Subject: Double chamber vacuum drying oven

Hello,

We equip testing laboratories that dry wet glassware, powders and small parts which spoil in hot air. Our customers now queue for single ovens. We want a floor-standing vacuum drying oven with two chambers, and expect to sell 300 a year.

The chambers must work separately: one gets loaded while the other stays hot and under vacuum. Each takes two trays of 380 x 380 mm, one above the other, with goods up to 150 mm high and 12 kg per tray. A loaded shelf that is pulled out must not drop. Staff want to watch the middle 300 x 300 mm of each chamber during the run.

Drying runs at up to 180 °C, held within 2 °C at the sensor, with an independent over-temperature cut-out that stays off until somebody resets it. An empty chamber should be down to 200 Pa within ten minutes. Loads give off a lot of water vapour; flammable solvents are excluded. Surfaces that people touch should stay below 65 °C. Auditors ask for a printed temperature record.

The oven stands in a bay 1000 mm wide, 950 mm deep and 1950 mm high, including everything that sticks out with the doors shut. It has to roll into place, stay put once parked, and weigh no more than 450 kg empty, because of the goods lifts.

Each bay has one single-phase 220 V, 50 Hz socket for a 16 A GB 1002 plug. Pump exhaust goes into our extraction hose, 10 mm bore. Our service people carry a leak detector with a KF25 flange and need somewhere to connect it.

Please send us your proposal.

Regards,
Purchasing, laboratory equipment

The designer's answer:

**1. What the loads are**

Atmosphere presses with 0.101 N/mm² on every chamber wall and on the door. On a seal 468 mm square that is 0.1013 × 468² = 22 kN. No hinge or latch should carry it. Heat reaches goods in vacuum by radiation and contact only, so walls run hotter than shelves. The socket gives 16 A for everything.

**2. Two cubes, one above the other**

Each chamber is 450 mm cubed, 91 litres. The runners leave 418 mm for a 380 mm tray. There is 168 mm clear over the lower shelf and 195 mm over the upper one.

Side by side, two doors of 734 mm and a 160 mm control column would need 1628 mm; the bay has 1000. Stacked at a pitch of 656 mm, the chambers leave the base free for the pump. Electrics stand in the column, behind a partition that keeps them out of the hot bay.

**3. Thin chamber walls with ribs**

A plain 4 mm wall would see 0.308 × 0.1013 × 450² / 4² = 395 MPa, far past the yield of 304 stainless, 127 MPa at 200 °C. A plain 8 mm wall would do, at 99 MPa, but the five walls then weigh about 64 kg per chamber. I take 4 mm walls with 5 mm channel ribs, about 49 kg.

The widest strip between welds is 125 mm: 0.5 × 0.1013 × 125² / 4² = 49 MPa. A back rib carries 150 mm of wall. Taken as simply supported over 450 mm, with only the wall beneath it helping, it sees about 80 MPa. The side ribs are 30 mm deep instead of 25, because heaters pass through notches in them; there the wall sees 397 000 / 25 / 200 = 79 MPa.

**4. A pane that floats in the door**

A pane fixed in the door would pass its movement under vacuum to the hinges and latch. Instead, the sealing pane rides on four spools and can move 5 mm. Four springs press it on the gasket with 230 N in all. Once the pump runs, the atmosphere takes over and the load goes straight into the 10 mm rim.

The pane is 19 mm toughened glass: 0.287 × 0.1013 × 468² / 19² = 18 MPa. A 10 mm pane would see 64 MPa. A separate 4 mm guard pane, its inner face coated to reflect heat, stands between it and the user.

The silicone gasket has a soft lip for first contact and a bead that carries the vacuum load. A quarter turn of the handle drives a bronze cam under a steel keeper; its ramp rises 7 mm. The latch's share of the springs is only 230 × 349 / 679 = 118 N. Misuse decides its size: 200 N on a jammed handle, at 110 mm, can put some 1.5 kN under the keeper's edge. Spindle and keeper are therefore 17-4PH. The ramp also pushes the keeper sideways with 22 000 / 28 = 790 N. At its nut, 21 mm away, that alone gives 790 × 21 / 27 = 610 MPa, and the lift at the head's edge as much again, past 17-4PH's 725 MPa. So the shank must be made thicker, and a forced handle is then to be tested.

**5. Heat within one socket**

Each chamber has four 235 W hairpin heaters on its side walls. Two chambers take 1880 W, the pump 370 W, and valves, fan and controls about 50 W: 2300 W, or 10.5 A.

The Pt100 sits in an aluminium shoe under the upper shelf, so it reads what the goods touch. The cut-out's bulb lies in a pocket on a heated wall, opens the heater circuit and needs a manual reset. A door switch also stops the heat.

The heaters start 86 mm behind the rim's face, and fibre blanket shuts their jacket behind the rim to spare the gasket. Outside lies 50 mm of fibre board in foil. Each chamber slides on PTFE cups as it grows by 450 × 17·10⁻⁶ × 160 = 1.2 mm.

**6. One pump, two batches**

A second pump would stay within 16 A, but adds 24 kg and another oil change. One 10 m³/h pump serves both chambers through a riser.

Each chamber has a valve that its spring shuts with 111 N, against 67 N if air fills the riser. A rubber check flap behind each valve closes when the other chamber's air rushes in, so a running batch keeps its vacuum with its valve open.

Vapour meets a catch pot before the pump. A contactor keeps the pump running for 15 minutes after the valves shut, to clear its oil. The line's clamped joints are KF25, and the riser's blanked top port takes the leak detector.

**7. Shelves that stop**

The shelves are 2 mm aluminium in channel runners. A stop that works only once the shelf tips would let one held level slide out and fall. So an M4 screw hangs from each runner's upper flange and stops the shelf's rear lip 280 mm out, level or tipping. With 15 kg of goods and tray the centre hangs 72 mm outside the runner, so the upper flanges, which hold down a tooth on each side lip, 136 mm further in, take 147 × 72 / 136 = 78 N, half on each side. A pull of 200 N, 5 mm under the nuts, bends each screw with 100 × 5 / 3 = 167 MPa. For cleaning, the shelf comes out once its two screws are undone.

**8. Making it at 300 a year**

- Frame: S235 tube, sawn and welded. Tubes shut by welding get breather holes.
- Cabinet and doors: mostly 1.5 mm DC01, laser-cut and folded, inside radius one thickness, then powder-coated with threads masked.
- Side panel, pump cover and rear panel: turret-punched, since they hold many like slots.
- Chambers: 304, laser-cut and folded, with the walls' seams TIG-welded from inside, so that these leave no crevice in the vacuum. The back wall and both its round corners are one folded sheet.
- Pins, line stubs, flanges and most valve parts: turned, with a flange's sealing face and recess cut in one chucking.
- Heater clips: 7200 a year, enough for a progressive die.
- Gasket, handle and keypad: pressed in moulds. Controller bezel: injection-moulded.
- Copper lines: bent from 6 x 1 mm tube.
- Bought: pump, catch pot, hose, heaters, probes, cut-outs, valve coils, gauges, glass, switches, breakers, relays, printer, fan, castors and parking feet.

**9. Order of assembly**

1. Weld frame and shell, coat, bolt on the castors and screw in the parking feet.
2. Weld and leak-test the chambers bare; add heaters, insulation and probe.
3. Push the chambers in from behind along their bearers, the upper first, while its foot bolts can still be reached from below.
4. Fit the tie bars with the cut-outs, then column instruments and electrical plate.
5. Fit pump, valves, riser, catch pot, hose and copper lines; wire.
6. Slide in each chamber's shelves, fit their stop screws and hang its door, from the bottom hinge upward.
7. Test vacuum, close the panels, then test earth and temperature.

**10. Check against the brief**

- Bay width 1000: met, 976 mm with both rear castors turned outward.
- Bay depth 950: met, about 850 mm from brake pedals to the cord's bend.
- Bay height 1950: met, 1759 mm over the top hinge pin.
- Mass 450 kg: to be weighed. The working figure is 320 kg, but a sum of the pieces gives 365 kg; both pass.
- Trays and 150 mm goods: met, 418 mm wide and 168 mm high at the tightest places.
- Loaded shelf must not drop: to be tested with 15 kg, goods and tray. The screws stop it both level and tipping: a pull of 200 N gives 167 MPa, or 333 if one takes it all, and A2-70 yields at 450. The shelf's rear lip is weaker: over some 17 mm at its end, one screw then gives 200 × 13 / 11 = 236 MPa, past the 190 MPa of 5052 even cold. It must be stiffened there; a hard jerk is not covered by these sums.
- View of 300 x 300: met, the window is 356 x 348 mm.
- Separate running: provided by valves and flaps; how well a batch holds is to be tested.
- 180 °C within 2 °C: to be tested. The design temperature is 200 °C.
- Cut-out with manual reset: met.
- 200 Pa in ten minutes: to be tested. The pump alone needs 91 / 2.78 × ln(101 300 / 200) = 204 s; lines and flap add to that.
- Below 65 °C outside: to be tested, with little to spare on the guard pane. A plain one would miss by a rough sum, 25 + 155 × 0.1 / 0.283 = 80 °C, with 0.1 m²K/W at the room side, 0.1 in the hot air gap, 0.023 in the glass and 0.06 for radiation inside, 0.283 in all. The coating, of emissivity 0.15, leaves 1.8 W/m²K of radiation across the gap beside the air's 2.7, so the gap counts 1 / 4.5 = 0.22 and the whole 0.403. That gives 25 + 155 × 0.1 / 0.403 = 63 °C. The walls run some 65 K ahead while they heat up, which if it lasted would give 25 + 220 × 0.1 / 0.403 = 80 °C. So the peak is to be worked out, a third pane added if it passes 65 °C, and the pane measured through a whole run.
- Water vapour: not shown. The uncooled catch pot condenses it only above some 3 kPa; the rest goes through the pump. The buyer is to say how much water a batch gives off, to be set against the pump's vapour rating.
- Printed record: to be tested with the controllers' software. One printer in the column serves both.
- Socket: met, 10.5 A, briefly 11.4 A.
- 10 mm extraction hose and KF25: met. The leak detector needs the rear panel off.
- Rolling and parking: met, with two parking feet under the front. Two of the four castors have brakes. On an uneven floor one castor may carry an estimated 270 kg of its rated 300 kg, which is a thin margin. Over the 634 mm wheelbase, four loaded shelves drawn out can add 60 × 280 / 634 = 26 kg. That makes 296 kg, too near the rating for an estimate. So before loading, the feet are screwed down until the front castors turn freely. Each is rated 5 kN, more than the whole loaded oven's 4.2 kN. As they lift the two castors with brakes, their rubber soles keep the parked oven in place: even empty it rests on them with 2.3 kN, so at an assumed friction of 0.5 it takes about 1.1 kN to shift them. The oven rolls empty, with its doors shut and the feet screwed up. Its centre of mass then lies about 400 mm before the rear wheels, so the front pair carries 365 × 400 / 634 = 230 kg, or 249 kg with all wheels trailing 32 mm backward, and one castor no more than that.

Trade-offs I accept, but for what is still open in them:

- 940 W must heat about 55 kg of steel per chamber. To 200 °C that takes 55 × 500 × 180 / 940 = 5300 s, about an hour and a half before losses and load.
- Heated walls may run some 65 K ahead of the shelves meanwhile, so the cut-out has to be set well above the working temperature. At its top setting, 280 °C, the shelves can near 230 °C before it trips; whether the loads bear that is a question to the buyer.
- Two chambers pumped down together share one pump and take longer: 408 s for the pump alone. Whether the lines keep that within ten minutes is to be worked out.

To be done next; all hold up the release:

1. Stiffen the shelves' rear lips, then pull a full shelf out hard, level and tipping.
2. Work out the guard pane's peak, then measure it through a whole run at 180 °C.
3. Thicken the keeper, then force the handle.
4. Settle the water load with the buyer.

design.py (build123d, millimetres) builds the pieces and their assembly, and ends with product, the parts list, where each made piece names the folder of its shop programs. Its other words: bodies: what moves as one, the first standing still; joins: how the copies of a body hold; joints: a tree, each at 0 in the pose drawn; stops: copies that meet at the end of a range; followers: pushed along until they touch; springs: their two ends; order: each copy with the way it comes from, and how far; show: about six seconds of the product at work; bends: pressed aside as the other moves; limbs: a latch, tab or flap that bends as part of its piece; carries: the load of its use; yearly: how many are made in a year; spec: the ratings, loads, sizes and flows of such a product; drives: what moves each axis; tools: tool points with their payload; harnesses: wires and cables with their ends, holds and runs, cut to length; fills: oil, gas, sand, potting or vacuum in a vessel, not drawn. Part 1 of 6:

FILE: design.py
"""Double chamber vacuum drying oven: two 91 litre chambers, 200 C, 133 Pa, 220 V, 2300 W."""
import math

from build123d import *


# ---------------------------------------------------------------- Cabinet (origin: on the floor, under its front left corner)
WIDTH, DEPTH, HEIGHT = 900, 640, 1750
BASE = 120  # underside, the castors' height
T, THIN, STOUT = 1.5, 1, 2  # sheet gauges; the inside radius of a bend is one thickness
R = 2 * T  # outside radius of a bend in the main gauge
DECK = BASE + T
BACK = DEPTH - THIN  # face that the rear panel lies on
COLUMN = 160
NOSE, PLINTH_TOP = 60, 447  # plinth and doors stand this far before the cabinet
POST = 39  # corner posts in the left side
LAP, REAR_FLANGE, ROOF_LIP = 22, 25, 10
FRONT_FOOT = 428  # lower edge of the front panel
SEAM, PANEL_R = 1, 1  # gap round the flush panels; their corners
SIDE_Z = (160, 1705)
SIDE_SCREW_INSET = 31
SIDE_SCREWS = [(y, z) for z in (SIDE_Z[0] + SIDE_SCREW_INSET, SIDE_Z[1] - SIDE_SCREW_INSET)
               for y in (POST + SEAM + SIDE_SCREW_INSET, DEPTH - POST - SEAM - SIDE_SCREW_INSET)]
SIDE_LEDGE, LEDGE_OFFSET = (600, 64), 18
STIFFENER, STIFFENER_LENGTH, STIFFENER_INSET, RIGHT_STIFFENER_Y = (20, 14), 1420, 50, (210, 420)
VENT_Z, VENT_SLOT, VENT_PITCH, VENT_COUNT = (301, 1573), (16, 7), (25, 12.3), (16, 11)
DOOR_X = 533  # middle of doors, chambers and pump cover
COVER, COVER_Z, COVER_SCREW_SPAN = (453, 234), 279, (400, 182)
COVER_SLOT, COVER_SLOT_PITCH, COVER_SLOT_COUNT = (30, 5), (162, 10.4), (3, 15)
COVER_SCREWS = [(DOOR_X + i * COVER_SCREW_SPAN[0] / 2, COVER_Z + k * COVER_SCREW_SPAN[1] / 2) for i in (-1, 1) for k in (-1, 1)]
COVER_LEDGE = (60, 260)
REAR_SCREW_INSET, REAR_SCREW_Z, SILL_SCREWS = 14, range(290, HEIGHT, 350), [(300, 146), (600, 146)]
REAR_SCREWS = [(x, z) for x in (REAR_SCREW_INSET, WIDTH - REAR_SCREW_INSET) for z in REAR_SCREW_Z] + SILL_SCREWS
GLAND_AT, NOZZLE_AT, NOZZLE_MOUTH = (130, 205), (190, 205), -20
INLET_WINDOW, INLET_WINDOW_AT, LIMITER_WINDOW = (110, 54, 5), ((GLAND_AT[0] + NOZZLE_AT[0]) / 2, GLAND_AT[1]), 40
REAR_VENTS, REAR_SLOT_PITCH = [(x, z) for z in (COVER_Z, 1620) for x in (315, 790)], 50  # air rises behind the chambers from the lower to the upper ones
BEAD, BEAD_H, BEAD_Z = (760, 10), 2.5, (540, 840, 1140, 1440)  # stiffen the rear panel
INLET_X, INLET_Y, INLET_Z = (2 * R, 225), BACK - T, (140, 250)  # edges and outer face of the inlet plate
GLAND_HOLE, NOZZLE_HOLE = 20.2, 16.2  # for M20 and M16
SHEET_R, PAD_R = 2, 3  # corners of cut sheet and of cut pads
M3_CLEAR, M4_CLEAR, M6_CLEAR, M8_CLEAR, CLINCH_HOLE, STUD_CLEAR = 3.4, 4.5, 6.6, 9, 5.4, 7
TAP_DRILL, TAP_ROOM, DRILL_POINT = {3: 2.5, 4: 3.3, 5: 4.2, 6: 5, 8: 6.8}, 4, 0.3  # core sizes; hole under a blind thread; point in diameters
EASE = 0.5  # chamfer on turned edges

# ---------------------------------------------------------------- Frame
TUBE, BASE_TUBE, TUBE_WALL, PAD = 30, 40, 2, 8
BEARER_W, BEARER_T, BEARER_HOLE = 50, 3, 12
BREATHER, BREATHER_AT = 4, 40  # a tube that welding shuts has a breather hole
FRAME_X = (DOOR_X - 328, DOOR_X + 328)
FRAME_Y = (T + PAD + TUBE / 2, 515)
FRAME_BACK = FRAME_Y[1] + TUBE / 2
FRAME_SPAN = FRAME_X[1] - FRAME_X[0] - TUBE
SILL = DECK + PAD  # underside of the base ring
SILL_TOP = SILL + BASE_TUBE
PUMP_BAR, PUMP_BAR_TOP = (40, 10), 145
TIE_BAR_Z, TIE_BAR_SPAN, TIE_PITCH = (-75, 75), 644, 70  # from the chamber's middle; between the studs; between the slots for ties
TIE_BAR_LEG, TIE_BAR_RISE, TIE_BAR_DROP, TIE_BAR_END, TIE_SLOT, TIE_SLOT_Y, TIE_SLOTS = 25, 14, 12, 8, (8, 4), 17, range(-4, 5)
HINGE_PAD, KEEPER_PAD = (80, TUBE), (40, 60)

# ---------------------------------------------------------------- Castors
CASTOR_Y = (-27, 607)
CASTORS = [(210, CASTOR_Y[0]), (788, CASTOR_Y[0]), (44, CASTOR_Y[1]), (WIDTH - 44, CASTOR_Y[1])]
CASTOR_PLATE, CASTOR_HOLES, CASTOR_PAD = (80, 60, 4), (60, 40), (80, 56)
CASTOR_BOLTS = [(x + i * CASTOR_HOLES[0] / 2, y + j * CASTOR_HOLES[1] / 2) for x, y in CASTORS for i in (-1, 1) for j in (-1, 1)]
WHEEL_D, WHEEL_W, WHEEL_RIM, TRAIL, FORK_GAP, FORK_T, CROWN = 100, 35, 76, 32, 39, 3, -12
AXLE_Z = WHEEL_D / 2 - BASE
PEDAL_PIVOT, PEDAL_T = (-TRAIL - 30, -19), 2.5
PARK_AT, PARK_PAD, PARK_CLEAR = [(x, CASTOR_Y[0]) for x in (345, 653)], (50, 40), 17.5  # the parking feet stand clear of the brake pedals' swing
PARK_UP, PARK_ROOT, PARK_STUD = 20, 16, 125  # height over the floor while the oven rolls; where the thread starts; its length

# ---------------------------------------------------------------- Chambers (origin: middle of the rim's face)
LEVELS = (774, 1430)  # middles of the lower and the upper chamber
INSIDE = 450
HALF = INSIDE / 2
WALL, CORNER = 4, 15  # wall
OUTER, REAR, SIDE_SEAM = HALF + WALL, INSIDE + WALL, 412
RIM, RIM_T, RIM_R, MOUTH_R = 490, 10, 25, 3
RIB_W, RIB_H, RIB_T, RIB_Y, BACK_RIB_Z, BACK_RIB = 50, 25, 5, (140, 305), (-75, 75), 416
SIDE_RIB_H = 30  # deeper, to make up for the notches that the heaters pass
JACKET, SIDE_JACKET = OUTER + RIB_H, OUTER + SIDE_RIB_H
WOOL, WOOL_FRONT, WOOL_PLAY, WOOL_R = 50, (T, 2 * T), 2, 6.5  # the bottom board meets the front panel, the top one the roof's lip
WOOL_NOTCH, HATCH, HATCH_X, HATCH_PLAY = (48, 13), (64, 60), 214, 0.5  # round the middle hinge's pad; the way out for a heater
WOOL_BACK = REAR + RIB_H + WOOL
BAND_Y, BAND, BAND_GUARD, FOIL = (80, 420), (12, 0.5), 40, 0.2
MOUTH_PACKING_Y = (15, 65)  # shuts the heaters' jacket behind the gasket
FOOT_X, FOOT_H, FOOT_D, FOOT_PAD, FOOT_THREAD = 200, 53, 20, 3, 18
FOOT_CUP, FOOT_CUP_LEAD_IN = (27, 2.5), 1.5
SHOULDER_D, SHOULDER_L, SHOULDER_CLEAR, FOOT_WASHER = 10, 10, 10.5, 2  # the feet slide as the hot chamber grows by 1.2
LIFTING_BOSS, EARTH_POST_AT, EARTH_POST_D, EARTH_THREAD = 48, (-90, -10), 12, 10
FEET = [(x, y) for y in RIB_Y for x in (-FOOT_X, FOOT_X)]
BEARER_TOP = -JACKET - FOOT_H - FOOT_PAD
SHELF_Z, SHELF_W, SHELF_D, SHELF_FRONT, SHELF_LIP = (-156, 30), 443, 424, 12, 18
SHELF_RAMP, SHELF_TOE = (24, 44), 6  # where the side lips start and reach their height; their height at the start
RUNNER, RUNNER_LENGTH, RUNNER_FRONT = 16, 416, SHELF_FRONT + 2 * STOUT
SHELF_TOOTH, SHELF_TRAVEL, SHELF_STOP_X = (16, 3), 280, 11.2  # an M4 screw in each runner, this far from the chamber's wall, stops the shelf's rear lip
SHELF_STOP_Y = SHELF_FRONT + SHELF_D - STOUT - SHELF_TRAVEL - 2
RUNNER_GAP = STOUT + SHELF_LIP + SHELF_TOOTH[1] + 1.5
HEATER_D, HEATER_SPAN, HEATER_Y, HEATER_BEAD = 8, 40, (90, 540), (7, 6)
TAB, TAB_L = (6.3, 0.8), 10  # IEC 61210 push-on tab
HEATER_Z = tuple(z - 10 for z in SHELF_Z)  # right behind the runners
CLIP_Y, HEATER_SCREW_X, HEATER_PAD = (195, 250, 390), 195, (20, 20)
PROBE_D, PROBE_L, SHOE, SHOE_BORE, SHOE_Y = 6, 200, (25, 12, 40), 6.1, 366  # the probe's shoe bears under the upper shelf
PUMP_PORT, PROBE_PORT = (0, 164), (0, SHELF_Z[1] - STOUT - SHOE[1] / 2)
# The limit thermostat's bulb lies on a heated wall, which is up to 65 K ahead of the shelves while they heat up. Its top setting, 280 C, trips with the shelves under 230 C and the rim under 200 C.
BULB_D, BULB_Y, POCKET_D, POCKET_WALL, CAPILLARY_D, CAPILLARY_BEND = 6, (335, 410), 8, 0.8, 1.5, 6
LIMITER_AT, LIMITER_Y, LIMITER, LIMITER_BUSH, LIMITER_BUTTON, LIMITER_PLATE = (175, -35), 628, (44, 36, 30), 10, (5, -13), (56, 25)
BULB_AT, LIMITER_TABS = (OUTER + POCKET_D / 2, LIMITER_AT[1]), [(-12, -6), (-12, 6)]
LINE_PORT_X, STUB_END, STUB_D, STUB_BORE, STUB_SPIGOT = -150, 546, 14, 8, 12
CLIP_W, CLIP_INSIDE, CLIP_PILOT = 30, (HEATER_SPAN + HEATER_D + 1, HEATER_D + 0.2), 5
G14, G14_PITCH, G14_CORE, PROBE_HEAD, PROBE_THREAD, PROBE_CONE = 13.157, 1.337, 11.8, 22, 14, (22, 26)  # ISO 228 G1/4
# Some 50 N of the springs' 230 N fold the gasket's lip down to its bead, so the lip follows a rim that is 3 out of flat. Vacuum then squeezes the bead by 2.
GASKET_SKIRT, GASKET_H, GASKET_ROOM = 4, 14, 4  # room round the skirt for the frame's tolerance and the hot chamber's growth
GASKET_FOOT, GASKET_COVER, GASKET_SHOULDER, GASKET_CREST, GASKET_R = (-18, 3), (14, 1.5), (-3, 2.5), (-6.5, -16), 3  # from the rim's edge and face
GASKET_LIP = [(-4, 9), (5.5, 17), (4.7, 18), (-5.5, 10.7)]  # it leans outward, so that the atmosphere presses it on the pane
BARB, BARB_LENGTH, BARB_PITCH, BARBS = 1.5, 20, 125, 4  # on each side

# ---------------------------------------------------------------- Doors (origin: as the chamber's)
DOOR_W, DOOR_H, DOOR_BACK, SKIN_RETURN = 734, 632, -10, 28
WINDOW, WINDOW_R = (356, 348), 16
SKIN_IN = -NOSE + T
TRAY_GAP = 0.75  # on each side between pan and skin, for two coats and the folds' tolerance
PAN_X, PAN_Z, PAN_FRONT = DOOR_W / 2 - T - TRAY_GAP, DOOR_H / 2 - T - TRAY_GAP, -56
PAN_OPENING, PAN_OPENING_R, DOOR_RAIL, DOOR_RAIL_LEG, GLAZING_FRAME, GLAZING_LEG = 560, 12, 40, 16, 440, 14
CAM_WINDOW, CAM_WINDOW_Z, CAM_WINDOW_R, SPINDLE_HOLE, SKIN_CLEAR, SKIN_PILOT = (46, 90), -19, 6, 20, 4, 2.8
LATCH_BRIDGE_W, LATCH_BRIDGE_T, LATCH_BRIDGE_SPAN, LATCH_BRIDGE_FOOT, BOSS_SPIGOT = 50, 3, 132, 22, 24
SKIN_SCREWS, SKIN_SCREW_Y = [(x, s) for s in (-1, 1) for x in (-280, 0, 280)], -42
GUARD_PANE, GUARD_R, GUARD_T, TAPE = (380, 372), 5, 4, 1
PANE, PANE_T, SCALLOP_AT, SCALLOP_R = 520, 19, 263, 20  # a scallop in each corner holds it on a spool
PANE_Y = -GASKET_H  # its sealing face, latched and without vacuum
POST_AT, POST_D, SPOOL_CORE, SPOOL_D, SPOOL_LIP, FLOAT = 256, 8, 18, 33, 3, (-2, 3)
SPOOL_H, SPOOL_BORE, PANE_PAD = 21, POST_D + 0.3, 1.5  # the spool ends inside the thinnest glass
PANE_DROP = math.sqrt((SCALLOP_R - SPOOL_CORE / 2) ** 2 - (SCALLOP_AT - POST_AT) ** 2) - SCALLOP_AT + POST_AT  # it stands on the lower spools, with play at the upper ones
SPOOL_Y = PANE_Y - PANE_T - PANE_PAD - SPOOL_LIP  # front of the spools
WEB_Y, BRIDGE_Y = PAN_FRONT + STOUT, PAN_FRONT + LATCH_BRIDGE_T  # inner faces of the door's rails and latch bridge
POST_END = PANE_Y + FLOAT[1] + PANE_PAD
SPRING_D, SPRING_WIRE, SPRING_COILS, SPRING_FREE = 16, 1.6, 4, 28.5
POST_COLLAR, POST_THREAD = 12, 11
PIVOT_X, PIVOT_Y, PIN_D, PIN_IN = 882, -44, 10, 14
DOOR_OPEN, DOOR_SWING = 120, 228  # open for loading; laid back against the cabinet's corner
BUSH_D, BUSH_L, BUSH_FLANGE, BUSH_NOTCH = 16, 16, 3, 24  # the bushes sit on the pan, in notches of the skin
HINGE_X, HINGE_T, HINGE_FRONT, HINGE_R, PIN_HEAD, PIN_HEAD_H = (805, 895), 5, -57, 8, 14, 4
HINGE_SCREW_X = (816, 838, 860)
BOTTOM_SCREW_Y, TOP_SCREW_Y, MIDDLE_SCREW_Z = -25, FRAME_Y[0] + TUBE, 1118
BOTTOM_HINGE_BACK, TOP_HINGE_BACK, MIDDLE_HINGE_TOP, HINGE_BEND = -4, TOP_SCREW_Y + 14, MIDDLE_SCREW_Z + 11, 6.5
MIDDLE_HINGE_Z = LEVELS[0] + DOOR_H / 2 + BUSH_FLANGE + 1
BOTTOM_COLLAR = LEVELS[0] - PAN_Z - BUSH_FLANGE - PLINTH_TOP - HINGE_T
MIDDLE_COLLAR = LEVELS[1] - PAN_Z - BUSH_FLANGE - MIDDLE_HINGE_Z - HINGE_T
PIN_COLLAR, HINGE_BLOCK = 22, (40, 20)  # the blocks' flat bar
PRESS, PLAY = 0.04, 0.06  # interference of a pressed pin; play of a running one
HANDLE_X, HANDLE_HUB, HANDLE_TURN, CORE_T = -330, 26, 90, 4
HANDLE_Y = -NOSE - 1  # underside of the hub
GRIP_ROWS = [(15, 28, 24, 42), (-15, 28, 26, 45), (-50, 27, 30, 47), (-85, 26, 30, 46), (-120, 24, 29, 43)]  # height, width, back, front
GRIP_R, GRIP_END_R, HUB_COLLAR, HUB_STEPS = 5, 3.5, 28, (0.3, 6, 9, 33)
CORE, CORE_DROP, CORE_R, CORE_KEY, CORE_KEYS, SPINDLE_THREAD = (16, 114), 48, 5, 6, (30, 60, 90), 13
SPINDLE_D, SPINDLE_FLATS, SPINDLE_OUT, SPINDLE_HEAD, SPINDLE_COLLAR, RELIEF = 12, 9, 35, 14, 18, (6.4, 2)
BOSS_D, BOSS_BORE, STOP_D, STOP_GROOVE, CAM_RAMP, KEEPER_HEAD, KEEPER_THREAD, KEEPER_SLOT = 40, 14, 5, 5.4, 1, 25, (-13, 12), (1.6, 2)
BOSS_Y, CAM_Y, CAM_T, CAM_DISC, CAM_REACH, CAM_RISE, STOP_R = (-57, -26.5), -25, 8, 20, 28, 7, 15
KEEPER_DROP, KEEPER_CLEAR, STOP_PIN, STOP_TIP, CAM_HEEL = 34, 12, 20, CAM_Y + 3, 8
RAMP = Plane((-CAM_RAMP, 0, 0), x_dir=(CAM_DISC - CAM_RAMP, 0, CAM_RISE), z_dir=(-CAM_RISE, 0, CAM_DISC - CAM_RAMP))
RAMP_EDGE = ((0, -12), (-24, -4))  # on the ramp; it passes outside the wave washer
LATCH_SLOT, LATCH_SLOT_AT = (18, 9), (-23, -20)  # sight slot in the door's edge, for setting the keeper
DOOR_SWITCH_AT, DOOR_SWITCH_CUT, DOOR_SWITCH_RIM, DOOR_SWITCH_DEPTH = (-356, 110), (14, 27), (16, 31), 28  # behind the door's free edge
DOOR_PIN_D, DOOR_PIN_COLLAR, DOOR_PIN_SEAT, DOOR_PIN_TRAVEL = 6, 9, (-14, -12), (-3, 6)  # its plunger, as the shut door holds it
DOOR_SWITCH_TABS = [(0, -6), (0, 6)]

# ---------------------------------------------------------------- Control column: x, z of the upper chamber's set
SETS = (-396, 0)  # the lower chamber's set stands under the upper one's
LABEL_AT, LABEL, LABEL_T = (83, 1686), (100, 50), 0.5
CONTROLLER_AT, GAUGE_AT = (83, 1578), (83, 1467)
HEAT_LAMP_AT, HEAT_SWITCH_AT, POWER_SWITCH_AT = (38, 1381), (67, 1381), (122, 1381)
VACUUM_LAMP_AT, VACUUM_SWITCH_AT, VENT_AT = (38, 1312), (67, 1312), (122, 1312)
PRINTER_AT, PRINTER, PRINTER_CUT = (83, 573), (62, 47), (57, 42)
BEZEL, BEZEL_H, BEZEL_CUT, BEZEL_WALL = 96, 4, 92, 2.2  # IEC 61554 panel instrument, 96 x 96
BEZEL_COLLAR, BEZEL_BLEND, LENS_SUNK = 6, 0.5, 0.8
DISPLAY, DISPLAY_Y, KEY_X, KEY_Y, KEY_D = (66, 40), 9, (-24, 1, 15.5, 30), -30, 10
LENS_T, LENS_R, KEY_RISE = 1, 2, 3
KEY_SKIRT, KEY_HOLLOW, KEY_STEM, KEY_WEB = KEY_D + 2.5, KEY_D + 1, 4, (6, 1.5)
BOARD, BOARD_T, BOARD_Z, BOARD_HOLES, STANDOFF, DISPLAY_RISE = 86, 1.6, -8, 77, 30, 4.5
BOARD_R, KEY_SWITCH_H, PLUG_Y = 2, 5, -19.5
PLUG_X = {"probe": -21, "supply": -3, "printer": 11.5, "link": 24.5}  # sockets on the board's back
COVER_DEPTH = BOARD_Z - BOARD_T - STANDOFF  # inner face of the controller's cover
CUSHION, CUSHION_T, CUSHION_SQUEEZE = (BEZEL_CUT + 1, BEZEL + 10), 2, 0.6  # foam under that cover's walls
PLUG_WINDOW, PLUG_WINDOW_Y, AIR_SLOT, AIR_SLOTS = (64, 30), -22, (4, 24), [(8.4 * k, 20) for k in range(-4, 5)]  # in that cover
GAUGE_RING, GAUGE_CASE, GAUGE_DEPTH, GAUGE_STUDS, GAUGE_BRIDGE, GAUGE_TAIL = 68, 62, 24, 44, -30, -61
GAUGE_BRACKET, GAUGE_BRACKET_HOLE = (74, 32), 21
ROCKER, ROCKER_CUT, ROCKER_RIM, ROCKER_TILT = (31, 25), (28.5, 22), 2.2, 8
ROCKER_TABS = [(x, y) for x in (0, 10) for y in (-5.5, 5.5)]
LAMP_D, LAMP_TABS = 8, [(-2.25, 0), (2.25, 0)]  # tabs
KNOB_D, KNOB_Z, KNOB_SCREW_Z = 23, (2, 23), 18
VENT_THREAD, VENT_SEAT, VENT_PORT, VENT_TAIL, VENT_LIFT, VENT_RING = 14, -22, -18, -38, 2, -11
VENT_HEX, VENT_NOSE, VENT_BORE, VENT_THROAT, NEEDLE_THREAD, STEM_D, STEM_ROOT, STEM_END = 20, 7, 6.5, 3, (8, -4), 6, 8, 21
NEEDLE_D, NEEDLE_TIP, NEEDLE_CONE, NEEDLE_LAND, NEEDLE_SCREW, STEM_FLAT = 4, 1.5, (VENT_SEAT - 3, VENT_SEAT + 2), -14, -2, 15
CAP_D, CAP_FLATS, CAP_THREAD, CAP_LID = 19, 17, 8.4, STEM_ROOT + VENT_LIFT
KNOB_BORE, KNOB_HOLLOW = STEM_D + 0.1, (CAP_D + 0.5, CAP_LID + 3)

# ---------------------------------------------------------------- Vacuum lines and pump
KF_OD, KF_RIM, KF_RECESS, KF_RECESS_DEEP, KF_TUBE, KF_BORE, KF_WEB, KF_ARM = 40, 3, 26.2, 2.5, 28, 24, 3.9, 50  # ISO 2861 KF25
KF_SLOPE = math.tan(math.radians(15))
KF_BACK = KF_RIM + KF_SLOPE * (KF_OD - KF_TUBE) / 2  # where the back of a flange meets its tube
KF_PROFILE = [(KF_RECESS, KF_RECESS_DEEP), (KF_RECESS, 0), (KF_OD, 0), (KF_OD, KF_RIM), (KF_TUBE, KF_BACK)]
KF_STUB, CLAMP_HINGE, CLAMP_BOLT = 20, 31.5, 35.5
FLAP_D, FLAP_T, FLAP_SCREW, FLAP_ROOT, FLAP_OPEN, FLAP_HOLE, RING_H = 22, 0.5, 8, 4.5, 30, 4, 8
FLAP_HOLES = [(x, 5 * (k - (count - 1) / 2)) for x, count in ((1.5, 4), (-2.7, 3), (-7, 2)) for k in range(count)]
VALVE_Y = STUB_END + KF_WEB + KF_ARM
RISER_X = DOOR_X + PUMP_PORT[0] + 2 * KF_ARM + KF_WEB
PORT_Z = tuple(z + PUMP_PORT[1] for z in LEVELS)
RISER_Z = (PORT_Z[0] - KF_ARM, PORT_Z[1] + KF_ARM)  # faces of its end flanges
BELLOWS_D, BELLOWS_L, BELLOWS_PLY, BELLOWS_FOLDS, BELLOWS_TRAVEL = 35, 80, 0.2, 20, 4
COLLAR_D, COLLAR_L, COLLAR_CUP, COLLAR_FLOOR, COLLAR_CONE = 38, 12, 2, 1.5, 3
GUIDE_W, GUIDE_ROOT, GUIDE_PLAY, GUIDE_SCREWS = 60, 4, 0.5, (34, 11)  # from the tie bar's back
RISER_TUBE, BRANCH, BRANCH_AT, BRANCH_HOLE = (RISER_Z[1] - RISER_Z[0] - BELLOWS_L) / 2 - KF_STUB - COLLAR_L, 44, KF_ARM - KF_STUB, 23
PUMP_L, PUMP_H, PUMP_INLET, PUMP_EXHAUST, PUMP_FEET, PUMP_FOOT, PUMP_AXIS = 480, 215, (-173, -90, 175), (-60, 85, 196), (240, 146), 14, 95
POT_D, POT_HEAD, POT_ARM, POT_DEPTH, POT_WALL = 84, 25, 70, 125, 4
PUMP_X = RISER_X - POT_ARM - KF_WEB + PUMP_INLET[1]
PUMP_Y, MOUNT_H, PUMP_GLAND, FAN_GLAND = 250, 30, (120, 58, 175), (176, 20, 185)  # on its soft mounts it swings at 14 Hz, and it runs at 23
PUMP_Z = PUMP_BAR_TOP + MOUNT_H
PUMP_MOUNTS = [(PUMP_X + i * PUMP_FEET[1] / 2, PUMP_Y + j * PUMP_FEET[0] / 2) for j in (-1, 1) for i in (-1, 1)]
POT_Y, POT_Z = PUMP_Y + PUMP_INLET[0], PUMP_Z + PUMP_INLET[2]
HOSE_Y, HOSE_Z, HOSE_BEND = POT_Y + POT_ARM + KF_WEB, RISER_Z[0] - KF_WEB, 130  # its ends at the catch pot and at the riser
FAN_AT, FAN_SIDE, FAN_DEPTH, FAN_BORE, FAN_FLANGE, FAN_SCREWS, FAN_WIRE = (PUMP_X, PUMP_Z + PUMP_AXIS), 120, 38, 114, 4, 105, 1.6
FAN_TABS = [(-34, 19), (-26, 19)]
LINE_D, LINE_WALL, LINE_BEND, LINE_IN, UNION = 6, 1, 18, 8, 10  # copper tube 6 x 1 in M10 x 1 compression unions
LINE_SOCKET = LINE_D + 0.1
VENT_LINE_Y, GAUGE_LINE_Y = 595, 615
STAY_Y, STAY_W, STAY_FOOT, STAY_NOSE, CLIP_SCREW = (440, 480), 24, 24, 8, 11  # stays of the vent and the gauge lines

# ---------------------------------------------------------------- Isolation valves (origin: face of the seat's port; the side port looks to +x)
# The spring shuts with 111 N, against 67 N of atmosphere on the seal. To open, the armature pulls 270 N (210 N when hot, on low mains) against 178 N of both.
VALVE_D, VALVE_BORE, VALVE_NECK, VALVE_SEAT, VALVE_TOP, VALVE_LIFT = 60, 40, 27, 35, 76, 6
VALVE_ARM, VALVE_LEAD_IN, VALVE_BOLT_CIRCLE, VALVE_THREAD, BRAZE_GAP = 29, 1.5, 50, 8, 0.1
VALVE_SCREWS = [(VALVE_BOLT_CIRCLE / 2 * math.cos(turn), VALVE_BOLT_CIRCLE / 2 * math.sin(turn)) for turn in map(math.radians, range(45, 360, 90))]
BONNET_Z, BONNET_T, BONNET_BOSS, BONNET_GROOVE = (66, 87), 6, 40, (70.5, 73.2)
SEAL_CORD, BONNET_SEAL, SEAT_SEAL, SEAT_GROOVE, SEAT_GROOVE_DEEP = 2, 37, 26, (24, 30.4), 1.6  # O-rings by their bores
RETAINER_D, RETAINER_BORE, RETAINER_T, RETAINER_THREAD = 27, 6.2, 1.4, 10  # its cone narrows the groove's mouth to 1.7
POPPET_D, POPPET_TOP, POPPET_PILOT, POPPET_STEM, ARMATURE_D, ARMATURE_Z = 34, 40, (26, 43), 12, 25.6, (66, 110)
CORE_TUBE, CORE_BORE, CORE_Z, CORE_PLAY, SPRING_SEAT = 28, 26, (70, 128), 0.06, 68
GUIDE_BAND, GUIDE_BAND_Z = (24, 4), (74, 101)
POLE_Z, POLE_STUD = (ARMATURE_Z[1] + VALVE_LIFT, 138), 17
CLOSING_D, CLOSING_WIRE, CLOSING_COILS, CLOSING_FREE = 32, 2.8, 3.5, 46  # the closing spring
COIL_D, COIL_Z, COIL_BOX = 70, (87.5, 143), (28, 22, 28)
VALVE_GLAND = (0, -44, COIL_Z[1])

# ---------------------------------------------------------------- Electrical plate (origin: middle of its face; x to the front, y up)
PARTITION_X = COLUMN + T
PLATE, PLATE_RISE, PLATE_FOOT, PLATE_AT = (300, 420), 15, 25, (310, 610)
PLATE_STUDS = [(i * 164, j * 180) for i in (-1, 1) for j in (-1, 1)]
RAIL_LENGTH, RAIL_H, RAIL_Y, RAIL_END = (200, 200, 100), 7.5, (-35, -180, 135), 10  # breakers, terminals, supplies
DUCT, DUCT_LENGTH, DUCT_WALL, DUCT_SLOT, DUCT_PITCH, DUCT_Y, DUCT_SCREW_X = (25, 60), 280, 1.5, 8, 20, (45, -115), (-130, 130)
SINK_X, SINK_Y, SINK, SINK_SCREWS = (-100, 100), 150, (80, 80, 40), 68
SINK_BASE, SINK_WEB, SINK_TABLE, SINK_FIN, SINK_FINS, SINK_THREAD = 3, 8, (50, 5), 2, (11, 19, 27), 9
PLATE_SCREWS = ([(i * (length / 2 - RAIL_END), y, 1) for length, y in zip(RAIL_LENGTH, RAIL_Y) for i in (-1, 1)] + [(x, y, DUCT_WALL) for y in DUCT_Y for x in DUCT_SCREW_X]
                + [(x + i * SINK_SCREWS / 2, SINK_Y, SINK_BASE) for x in SINK_X for i in (-1, 1)])  # x, y, height of the seat
MODULE, TERMINAL, RAIL_FOOT, RAIL_STOP, BRIDGE_PIN = 17.8, 5.2, 5.5, 8, (2, 1, 27)
DEVICE_H, SUPPLY_H, TERMINAL_H, TERMINAL_DEPTH, DEVICE_MOUTH, TERMINAL_MOUTH = 85, 90, 48, 42, 30, 23  # the mouths are measured from the back
MAIN_X, BRANCH_X, CONTACTOR_X = -2.5 * MODULE, (-MODULE, 0, MODULE), (2 * MODULE, 3 * MODULE)
SUPPLY_X = [way * (MODULE + RAIL_STOP) / 2 for way in (-1, 1)]
STRIP = [*[net for k in (1, 2) for net in f"HEAT{k} HEAT{k} PE N{k} N{k} N{k} PE VAC{k} VAC{k}".split()], *"L N PE PE N0 N0 N0 PE PUMP PUMP".split()]  # the terminals' nets, from the rear
STRIP_X = [(k - (len(STRIP) - 1) / 2) * TERMINAL for k in range(len(STRIP))]
EARTH_STUD_AT = (262, 340)  # y, z on the partition
PARTITION_STUDS = [*[(PLATE_AT[0] - x, PLATE_AT[1] + y) for x, y in PLATE_STUDS], EARTH_STUD_AT]

# ---------------------------------------------------------------- Ways for the wiring: bridges lanced from the partition take cable ties
BRIDGE = (18, 5, 3)  # length, width, height
PRINTER_Y, MAINS_Y, SIGNAL_Y, REAR_TRUNK_X = 50, 95, 190, 182
PRINTER_TIES, MAINS_TIES, SIGNAL_TIES = range(640, 1121, 120), (560, 760, 900, 1032, 1164, 1296), (915, 1005, 1098, 1215, 1330, 1435, 1496)
REAR_TIES = (400, 535, 668, 812, 940, 1068, 1196, 1324, 1468)
CROSS_Z, CROSS_TIES = (860, 1365), (500, 370, 260)  # signal wires on their way forward
FIELD_TIES, CORD_TIES, PUMP_TIE = [(405, 310), (490, 310)], [(505, 215), (375, 215), (290, 288)], (232, 290)
PUMP_CABLE_AT, GROMMET_HOLE = (232, 215), 14
DOOR_GROMMETS, DOOR_TIES = ([(y, z + DOOR_SWITCH_AT[1]) for z in LEVELS] for y in (116, 142))  # for the door switches' leads
GROMMETS = [PUMP_CABLE_AT, *DOOR_GROMMETS]
BOND_X, BOND_Y, BOND_Z, BOND_FOOT = 90, (615, 572), (450, 340), (8, 2)  # earth tabs on the rear post, and beside them on the side and the rear panel
COVER_BOND_X = (335, 400)  # the same on the left cover ledge and on the pump cover
CORD_D, EXHAUST_D, LUG_T, PLUG_AT = 8.4, 10, 0.8, (330, 790)

# ---------------------------------------------------------------- Units as sold
LCD_W, LCD_H, LCD_T, LCD_PLATE, LCD_LEDGE = 69.9, 38.1, 2.8, 1.3, 2.5  # the pins grip the rear plate's ledge
LCD_EDGES, LCD_ROW, LCD_PITCH, LCD_LONG, LCD_OUT = (-1, 1), 20, 2.54, 7, 1.27
LCD_PINS = [(edge * ((LCD_ROW - 1) / 2 - k) * LCD_PITCH, edge * (LCD_H / 2 + LCD_OUT)) for edge in LCD_EDGES for k in range(LCD_ROW)]  # from pin 1 on
RELAY_L, RELAY_W, RELAY_H, RELAY_BASE, RELAY_PITCH = 60, 45, 23, 3, 47.6
RELAY_TY, RELAY_M1, RELAY_M2 = 12.7, 4, 3  # terminals from the middle line; mains and control screws
RELAY_SCREWS, RELAY_SEAT = RELAY_PITCH / 2 + 0.5, 15  # terminal screws from the middle; the face under their heads
MAINS_PLUG_D, MAINS_PLUG_DEEP, MAINS_PLUG_BODY, MAINS_PLUG_END = 46, 14, 38, 62
BLADE, LIVE_BLADE, EARTH_BLADE = (8.1, 1.8), (9.5, 18), (11.1, 21)  # GB 1002, 16 A: section; distance from the middle and length

X, Y, Z = (1, 0, 0), (0, 1, 0), (0, 0, 1)
LEFT, FRONT, DOWN = (-1, 0, 0), (0, -1, 0), (0, 0, -1)
ON_BASE = (Align.CENTER, Align.CENTER, Align.MIN)
CUT = Mode.SUBTRACT


# ================================================================ Features, used inside BuildPart
def block(x0, x1, y0, y1, z0, z1, mode=Mode.ADD):
    with Locations(((x0 + x1) / 2, (y0 + y1) / 2, (z0 + z1) / 2)):
        Box(abs(x1 - x0), abs(y1 - y0), abs(z1 - z0), mode=mode)


def across(axis, level):
    """The sketch plane square to an axis. Its coordinates are y, z across X; x, z across Y; x, y across Z."""
    return {X: Plane.YZ.offset(level), Y: Plane.XZ.offset(-level), Z: Plane.XY.offset(level)}[axis]


def rounds(d, start, end, places=((0, 0),), axis=Z, mode=Mode.ADD):
    with BuildSketch(across(axis, start)) as circles:
        with Locations(*places):
            Circle(d / 2)
    extrude(circles.sketch, end - start, dir=axis, mode=mode)


def holes(d, start, end, places=((0, 0),), axis=Z):
    rounds(d, start, end, places, axis, CUT)


def pads(size, start, end, places=((0, 0),), axis=Z, r=0, mode=Mode.ADD):
    with BuildSketch(across(axis, start)) as outlines:
        with Locations(*places):
            RectangleRounded(*size, r) if r else Rectangle(*size)
    extrude(outlines.sketch, end - start, dir=axis, mode=mode)


def windows(size, start, end, places=((0, 0),), axis=Z, r=0):
    pads(size, start, end, places, axis, r, CUT)


def prism(points, start, end, axis=Z, r=0, mode=Mode.ADD):
    with BuildSketch(across(axis, start)) as outline:
        Polygon(*points, align=None)
        if r:
            fillet(outline.vertices(), r)
    extrude(outline.sketch, end - start, dir=axis, mode=mode)


def hexagon(flats, start, end, mode=Mode.ADD):
    with BuildSketch(Plane.XY.offset(start)) as outline:
        RegularPolygon(flats / 2, 6, major_radius=False)
    extrude(outline.sketch, end - start, mode=mode)


def turned(profile, mode=Mode.ADD):
    """Revolves a closed profile of (diameter, z) about Z."""
    with BuildSketch(Plane.XZ) as half:
        Polygon(*[(d / 2, z) for d, z in profile], align=None)
    revolve(half.sketch, Axis.Z, mode=mode)


def folded(points, start, end, axis, t=T, r=None):
    """Sheet folded along an axis. The points follow one face; the metal lies to their left."""
    r, face = r or t, [Vector(p) for p in points]
    ways = [(b - a).normalized() for a, b in zip(face, face[1:])]
    lefts = [Vector(-w.Y, w.X) for w in ways]
    other = [p + (a + b) * (t / (1 + a.dot(b))) for p, a, b in zip(face, [lefts[0], *lefts], [*lefts, lefts[-1]])]
    with BuildSketch(across(axis, start)) as section:
        Polygon(*face, *other[::-1], align=None)
        for k in range(1, len(face) - 1):
            radii = (r + t, r) if ways[k - 1].cross(ways[k]).Z > 0 else (r, r + t)
            for corner, radius in zip((face[k], other[k]), radii):
                fillet(section.vertices().sort_by_distance(corner)[0], radius)
    extrude(section.sketch, end - start, dir=axis)


def bent(points, d, radius, wall=0):
    """Round rod or tube bent through the points."""
    path = Wire(bend_line(points, radius).edges())
    with BuildSketch(Plane(path @ 0, z_dir=path % 0)) as section:
        Circle(d / 2)
        if wall:
            Circle(d / 2 - wall, mode=CUT)
    sweep(section.sketch, path)


def bend_line(points, radius):
    with BuildLine(mode=Mode.PRIVATE) as path:
        FilletPolyline(*points, radius=radius)
    return path.line


def blind_thread(d, face, depth, mode=CUT):
    """A tapped hole on the axis, with the drill's hole and point under it; depth is signed."""
    way, core = math.copysign(1, depth), TAP_DRILL[d]
    floor = face + depth + way * TAP_ROOM
    turned([(0, face), (d, face), (d, face + depth), (core, face + depth), (core, floor), (0, floor + way * DRILL_POINT * core)], mode)


def eased_rod(d, length):
    turned([(0, 0), (d - 2 * EASE, 0), (d, EASE), (d, length - EASE), (d - 2 * EASE, length), (0, length)])


def corners(width, height):
    return [(i * width / 2, j * height / 2) for j in (-1, 1) for i in (-1, 1)]


def pair(span, level=0):
    return [(-span / 2, level), (span / 2, level)]


def at(point, z_way=Z, x_way=None):
    """A place: the piece's origin at the point, its z and x along the ways given."""
    return Location(Plane(point, x_dir=x_way or (Y if z_way in (X, LEFT) else X), z_dir=z_way))


def box_tube(width, height, length, shut=True):
    with BuildPart() as tube:
        pads((width, height), 0, length, r=2 * TUBE_WALL)
        windows((width - 2 * TUBE_WALL, height - 2 * TUBE_WALL), 0, length, r=TUBE_WALL)
        if shut:
            holes(BREATHER, 0, height, [(0, BREATHER_AT)], Y)
    return tube.part


def ring(bore, outside, height):
    with BuildPart() as plain:
        turned([(bore, 0), (outside, 0), (outside, height), (bore, height)])
    return plain.part


def kf_port(length):
    """A KF25 flange with its face on z = 0 and its tube along +z."""
    with BuildPart() as port:
        turned([(KF_BORE, KF_RECESS_DEEP), *KF_PROFILE, (KF_TUBE, length), (KF_BORE, length)])
    return port.part


# ================================================================ Frame
def make_castor_pad():
    with BuildPart() as pad:
        pads(CASTOR_PAD, 0, PAD, r=4)
        holes(8, 0, PAD, corners(*CASTOR_HOLES))  # M8
    return pad.part


def make_parking_pad():
    with BuildPart() as pad:
        pads(PARK_PAD, 0, PAD, r=PAD_R)
        holes(16, 0, PAD)  # M16
    return pad.part


def make_parking_foot():
    """Origin under its sole. Screwed down, it takes the front's load off the castors"""
    end = PARK_ROOT + PARK_STUD
    with BuildPart() as foot:
        rounds(50, 0, PARK_ROOT / 2)
        hexagon(24, PARK_ROOT / 2, PARK_ROOT)
        turned([(0, PARK_ROOT), (16, PARK_ROOT), (16, end - 1), (14, end), (0, end)])
    return foot.part


def make_front_beam():
    """The holes clear the parking feet's threads."""
    with BuildPart() as beam:
        add(box_tube(TUBE, BASE_TUBE, WIDTH - COLUMN - 2 * PAD, shut=False))
        holes(PARK_CLEAR, -BASE_TUBE, 0, [(0, x - COLUMN - PAD) for x, _ in PARK_AT], Y)
    return beam.part


def make_rear_beam():
    return box_tube(TUBE, BASE_TUBE, WIDTH - 2 * PAD, shut=False)


def make_side_beam():
    return box_tube(TUBE, BASE_TUBE, CASTOR_Y[1] - CASTOR_Y[0] - TUBE)


KEEPER_HOLES = [(DOOR_X + HANDLE_X - FRAME_X[0], z - KEEPER_DROP - SILL_TOP) for z in LEVELS]


def make_upright():
    """The holes let it breathe while it is welded; in the front left one they clear the keepers' ends."""
    with BuildPart() as upright:
        add(box_tube(TUBE, TUBE, HEIGHT - T - SILL_TOP, shut=False))
        holes(KEEPER_CLEAR, -TUBE, 0, KEEPER_HOLES, Y)
    return upright.part


def make_cross_rail():
    return box_tube(TUBE, TUBE, FRAME_SPAN)


def make_bearer():
    """A channel, open below, on which the chamber's feet slide in from behind; z = 0 is its top. The holes leave play to centre the chamber, and for it to grow."""
    half = BEARER_W / 2
    with BuildPart() as bearer:
        folded([(half, -TUBE), (half, 0), (-half, 0), (-half, -TUBE)], FRAME_Y[0] + TUBE / 2, FRAME_Y[1] - TUBE / 2, Y, BEARER_T)
        holes(BEARER_HOLE, -BEARER_T, 0, [(0, y) for y in RIB_Y])
    return bearer.part


def make_pump_bar():
    with BuildPart() as bar:
        pads((FRAME_SPAN, PUMP_BAR[0]), -PUMP_BAR[1], 0)
        holes(8, -PUMP_BAR[1], 0, [(x - DOOR_X, 0) for x, _ in PUMP_MOUNTS[:2]])  # M8
    return bar.part


def make_hinge_pad():
    with BuildPart() as pad:
        pads(HINGE_PAD, 0, PAD, r=PAD_R)
        holes(6, 0, PAD, [(x - HINGE_SCREW_X[1], 0) for x in HINGE_SCREW_X])  # M6
    return pad.part


def make_keeper_pad():
    with BuildPart() as pad:
        pads(KEEPER_PAD, 0, PAD, r=PAD_R)
        holes(8, 0, PAD)  # M8
    return pad.part


GUIDE_HOLES = [(middle + x, y) for middle in (RISER_X - DOOR_X, LIMITER_AT[0]) for x, y in pair(*GUIDE_SCREWS)]  # for the riser's guide and a thermostat's bracket


def make_tie_bar():
    """Keeps the back insulation in, and carries the wires across to the heaters or the valve."""
    reach = TIE_BAR_SPAN / 2 + TIE_BAR_END
    with BuildPart() as bar:
        folded([(TIE_BAR_LEG, TIE_BAR_RISE), (0, TIE_BAR_RISE), (0, -TIE_BAR_DROP)], -reach, reach, X)
        holes(STUD_CLEAR, 0, T, pair(TIE_BAR_SPAN), Y)
        windows(TIE_SLOT, TIE_BAR_RISE - T, TIE_BAR_RISE, [(TIE_PITCH * k, TIE_SLOT_Y) for k in TIE_SLOTS], r=1)  # for cable ties
        holes(M4_CLEAR, TIE_BAR_RISE - T, TIE_BAR_RISE, GUIDE_HOLES)
    return bar.part


# ================================================================ Cabinet sheet, in the cabinet's coordinates
def make_floor():
    edge = WIDTH - T
    with BuildPart() as floor:
        block(R, edge - R, T + R, BACK - R, BASE, DECK)
        folded([(0, SIDE_Z[0] - SEAM), (0, BASE), (LAP, BASE)], POST, DEPTH - POST, Y)
        folded([(BACK - LAP, BASE), (BACK, BASE), (BACK, SIDE_Z[0] - SEAM)], REAR_FLANGE, WIDTH - REAR_FLANGE, X)
        folded([(T, BASE + LAP), (T, BASE), (LAP, BASE)], R, COLUMN - R, X)
        folded([(SKIN_IN, BASE + LAP), (SKIN_IN, BASE), (LAP, BASE)], PARTITION_X + R, edge - R, X)
        folded([(edge - LAP, BASE), (edge, BASE), (edge, BASE + LAP)], SKIN_IN + R, BACK - R, Y)
        windows((T + 2 * R, 2 * (LAP + R)), BASE, DECK, [(COLUMN + T / 2, 0)], r=R)  # for the column's return
        holes(M8_CLEAR, BASE, DECK, CASTOR_BOLTS)
        holes(PARK_CLEAR, BASE, DECK, PARK_AT)
        holes(CLINCH_HOLE, BACK - T, BACK, SILL_SCREWS, Y)
    return floor.part


def make_roof():
    edge = WIDTH - T
    with BuildPart() as roof:
        block(R, edge - R, T + R, BACK - R, HEIGHT - T, HEIGHT)
        folded([(LAP, HEIGHT), (0, HEIGHT), (0, SIDE_Z[1] + SEAM)], POST, DEPTH - POST, Y)
        folded([(BACK, HEIGHT - ROOF_LIP), (BACK, HEIGHT), (BACK - LAP, HEIGHT)], REAR_FLANGE, WIDTH - REAR_FLANGE, X)
        folded([(LAP, HEIGHT), (T, HEIGHT), (T, HEIGHT - LAP)], R, edge - R, X)
        folded([(edge, HEIGHT - LAP), (edge, HEIGHT), (edge - LAP, HEIGHT)], LAP + SEAM, BACK - R, Y)
        block(COLUMN - R, COLUMN + R, 0, LAP + SEAM, HEIGHT - LAP, HEIGHT, CUT)  # for the returns of column and front
        holes(M6_CLEAR, HEIGHT - T, HEIGHT, [(x, TOP_SCREW_Y) for x in HINGE_SCREW_X])
    return roof.part


def twice(*places):
    """Places on the column for both chambers, the lower one's first."""
    return [(x, z + drop) for drop in SETS for x, z in places]


def make_column():
    with BuildPart() as column:
        folded([(0, POST), (0, 0), (COLUMN, 0), (COLUMN, LAP)], BASE, HEIGHT, Z)
        windows((BEZEL_CUT, BEZEL_CUT), 0, T, twice(CONTROLLER_AT), Y)
        holes(GAUGE_CASE + 1, 0, T, twice(GAUGE_AT), Y)
        windows(ROCKER_CUT, 0, T, twice(HEAT_SWITCH_AT, VACUUM_SWITCH_AT), Y)
        windows(ROCKER_CUT[::-1], 0, T, twice(POWER_SWITCH_AT), Y)
        holes(LAMP_D + 0.2, 0, T, twice(HEAT_LAMP_AT, VACUUM_LAMP_AT), Y)
        holes(VENT_THREAD + 0.5, 0, T, twice(VENT_AT), Y)
        windows(PRINTER_CUT, 0, T, [PRINTER_AT], Y)
    return column.part


def make_front_panel():
    gap = GASKET_SKIRT + GASKET_ROOM
    with BuildPart() as panel:
        folded([(COLUMN, LAP), (COLUMN, 0), (WIDTH - T, 0), (WIDTH - T, LAP)], FRONT_FOOT, HEIGHT, Z)
        windows((RIM + 2 * gap, RIM + 2 * gap), 0, T, [(DOOR_X, z) for z in LEVELS], Y, RIM_R + gap)
        holes(M8_CLEAR, 0, T, [(DOOR_X + HANDLE_X, z - KEEPER_DROP) for z in LEVELS], Y)
        windows(DOOR_SWITCH_CUT, 0, T, [(DOOR_X + DOOR_SWITCH_AT[0], z + DOOR_SWITCH_AT[1]) for z in LEVELS], Y)
        holes(M6_CLEAR, 0, T, [(x, MIDDLE_SCREW_Z) for x in HINGE_SCREW_X], Y)
    return panel.part


def make_right_side():
    with BuildPart() as side:
        folded([(WIDTH, 0), (WIDTH, BACK), (WIDTH - REAR_FLANGE, BACK)], BASE, HEIGHT, Z)
        holes(CLINCH_HOLE, BACK - T, BACK, REAR_SCREWS[5:10], Y)
    return side.part


def make_rear_post():
    with BuildPart() as post:
        folded([(REAR_FLANGE, BACK), (0, BACK), (0, DEPTH - POST)], BASE, HEIGHT, Z)
        holes(CLINCH_HOLE, BACK - T, BACK, REAR_SCREWS[:5], Y)
    return post.part


def make_plinth():
    with BuildPart() as plinth:
        folded([(COLUMN, 0), (COLUMN, -NOSE), (WIDTH, -NOSE), (WIDTH, 0)], BASE, PLINTH_TOP - R, Z)
        folded([(0, PLINTH_TOP), (-NOSE, PLINTH_TOP), (-NOSE, FRONT_FOOT)], COLUMN + R, WIDTH - R, X)
        block(COLUMN, PARTITION_X, 0, LAP, BASE, FRONT_FOOT)  # laps on the column's return
        for x in (COLUMN, WIDTH - T):  # ears close the top corners
            block(x, x + T, R + SEAM - NOSE, 0, PLINTH_TOP - R, PLINTH_TOP)
        windows((COVER[0] + 2 * SEAM, COVER[1] + 2 * SEAM), -NOSE, SKIN_IN, [(DOOR_X, COVER_Z)], Y, PANEL_R + SEAM)
        holes(M6_CLEAR, PLINTH_TOP - T, PLINTH_TOP, [(x, BOTTOM_SCREW_Y) for x in HINGE_SCREW_X])
    return plinth.part


def tie_bridge():
    """The strap of a lanced bridge; the sheet's face is z = 0."""
    half, width, rise = BRIDGE[0] / 2, BRIDGE[1], BRIDGE[2]
    arch = [(-half, 0), (rise - half, rise), (half - rise, rise), (half, 0)]
    with BuildPart() as strap:
        prism([*arch, *[(x, z - THIN) for x, z in arch[::-1]]], -width / 2, width / 2, Y)
    return strap.part


UPRIGHT_BRIDGES = [*[(y, z) for y, levels in ((PRINTER_Y, PRINTER_TIES), (MAINS_Y, MAINS_TIES), (SIGNAL_Y, SIGNAL_TIES)) for z in levels], PUMP_TIE, CORD_TIES[-1]]
LEVEL_BRIDGES = [*[(y, z) for z in CROSS_Z for y in CROSS_TIES], *FIELD_TIES, *CORD_TIES[:-1], *DOOR_TIES]
PARTITION_EDGE, PARTITION_BACK = FRAME_X[0] - 4, FRAME_BACK + THIN
PARTITION_NOTCH = (FRAME_X[0] - TUBE / 2 - 2, SILL_TOP + 2)  # over the side beam

def make_partition():
    strap = tie_bridge()
    with BuildPart() as partition:
        folded([(PARTITION_EDGE, PARTITION_BACK), (PARTITION_X, PARTITION_BACK), (PARTITION_X, 2 * R)], DECK, HEIGHT - T, Z, THIN)
        block(PARTITION_NOTCH[0], PARTITION_EDGE, FRAME_BACK, PARTITION_BACK, DECK, PARTITION_NOTCH[1], CUT)
        holes(5, PARTITION_X, PARTITION_X + THIN, PARTITION_STUDS, X)
        holes(GROMMET_HOLE, PARTITION_X, PARTITION_X + THIN, GROMMETS, X)
        with Locations(*[at((PARTITION_X, y, z), LEFT, Z) for y, z in UPRIGHT_BRIDGES], *[at((PARTITION_X, y, z), LEFT) for y, z in LEVEL_BRIDGES],
                       *[at((REAR_TRUNK_X, PARTITION_BACK, z), Y, Z) for z in REAR_TIES]):
            Box(*BRIDGE[:2], 2 * THIN, mode=CUT)
            add(strap)
    return partition.part


def make_inlet_plate():
    with BuildPart() as plate:
        block(*INLET_X, INLET_Y - T, INLET_Y, *INLET_Z)
        holes(GLAND_HOLE, INLET_Y - T, INLET_Y, [GLAND_AT], Y)
        holes(NOZZLE_HOLE, INLET_Y - T, INLET_Y, [NOZZLE_AT], Y)
    return plate.part


def make_side_ledge():
    with BuildPart() as ledge:
        pads(SIDE_LEDGE, 0, T, r=SHEET_R)
        holes(CLINCH_HOLE, 0, T, pair(SIDE_SCREWS[1][0] - SIDE_SCREWS[0][0], LEDGE_OFFSET))
    return ledge.part


def make_cover_ledge():
    with BuildPart() as ledge:
        pads(COVER_LEDGE, 0, T, r=SHEET_R)
        holes(CLINCH_HOLE, 0, T, [(LEDGE_OFFSET, k * COVER_SCREW_SPAN[1] / 2) for k in (-1, 1)])
    return ledge.part


def slotted(outline, size, places):
    """A sheet's face with a field of like slots."""
    with BuildSketch(mode=Mode.PRIVATE) as slot:
        SlotOverall(*size)
    edge = slot.sketch.face().outer_wire()
    return Face(outline.face().outer_wire(), [*outline.face().inner_wires(), *[edge.moved(Location(p)) for p in places]])


def vent_field(x, y):
    """Staggered slots about a middle; every second row is one short."""
    columns, rows = VENT_COUNT
    return [(x + (i - (columns - 1 - k % 2) / 2) * VENT_PITCH[0], y + (k - (rows - 1) / 2) * VENT_PITCH[1]) for k in range(rows) for i in range(columns - k % 2)]


def slot_columns(x, y, pitch=COVER_SLOT_PITCH[0]):
    columns, rows = COVER_SLOT_COUNT
    return [(x + (i - (columns - 1) / 2) * pitch, y + (k - (rows - 1) / 2) * COVER_SLOT_PITCH[1]) for i in range(columns) for k in range(rows)]


def make_side_panel():
    """Flat; its x and y are the cabinet's y and z."""
    with BuildPart() as panel:
        with BuildSketch(mode=Mode.PRIVATE) as outline:
            with Locations((DEPTH / 2, sum(SIDE_Z) / 2)):
                RectangleRounded(DEPTH - 2 * (POST + SEAM), SIDE_Z[1] - SIDE_Z[0], PANEL_R)
            with Locations(*SIDE_SCREWS):
                Circle(M4_CLEAR / 2, mode=CUT)
        extrude(slotted(outline.sketch, VENT_SLOT, [p for z in VENT_Z for p in vent_field(DEPTH / 2, z)]), T, dir=Z, clean=False)
    return panel.part


def make_panel_stiffener():
    with BuildPart() as angle:
        folded([(0, STIFFENER[1]), (0, 0), (STIFFENER[0], 0)], -STIFFENER_LENGTH / 2, STIFFENER_LENGTH / 2, Y, THIN)
    return angle.part


def make_pump_cover():
    with BuildPart() as cover:
        with BuildSketch(mode=Mode.PRIVATE) as outline:
            RectangleRounded(*COVER, PANEL_R)
            with Locations(*corners(*COVER_SCREW_SPAN)):
                Circle(M4_CLEAR / 2, mode=CUT)
        extrude(slotted(outline.sketch, COVER_SLOT, slot_columns(0, 0)), T, dir=Z, clean=False)
    return cover.part


LIMITER_WINDOWS = [(DOOR_X + LIMITER_AT[0], z + LIMITER_AT[1]) for z in LEVELS]
FAN_HOLES = [(FAN_AT[0] + x, FAN_AT[1] + z) for x, z in corners(FAN_SCREWS, FAN_SCREWS)]
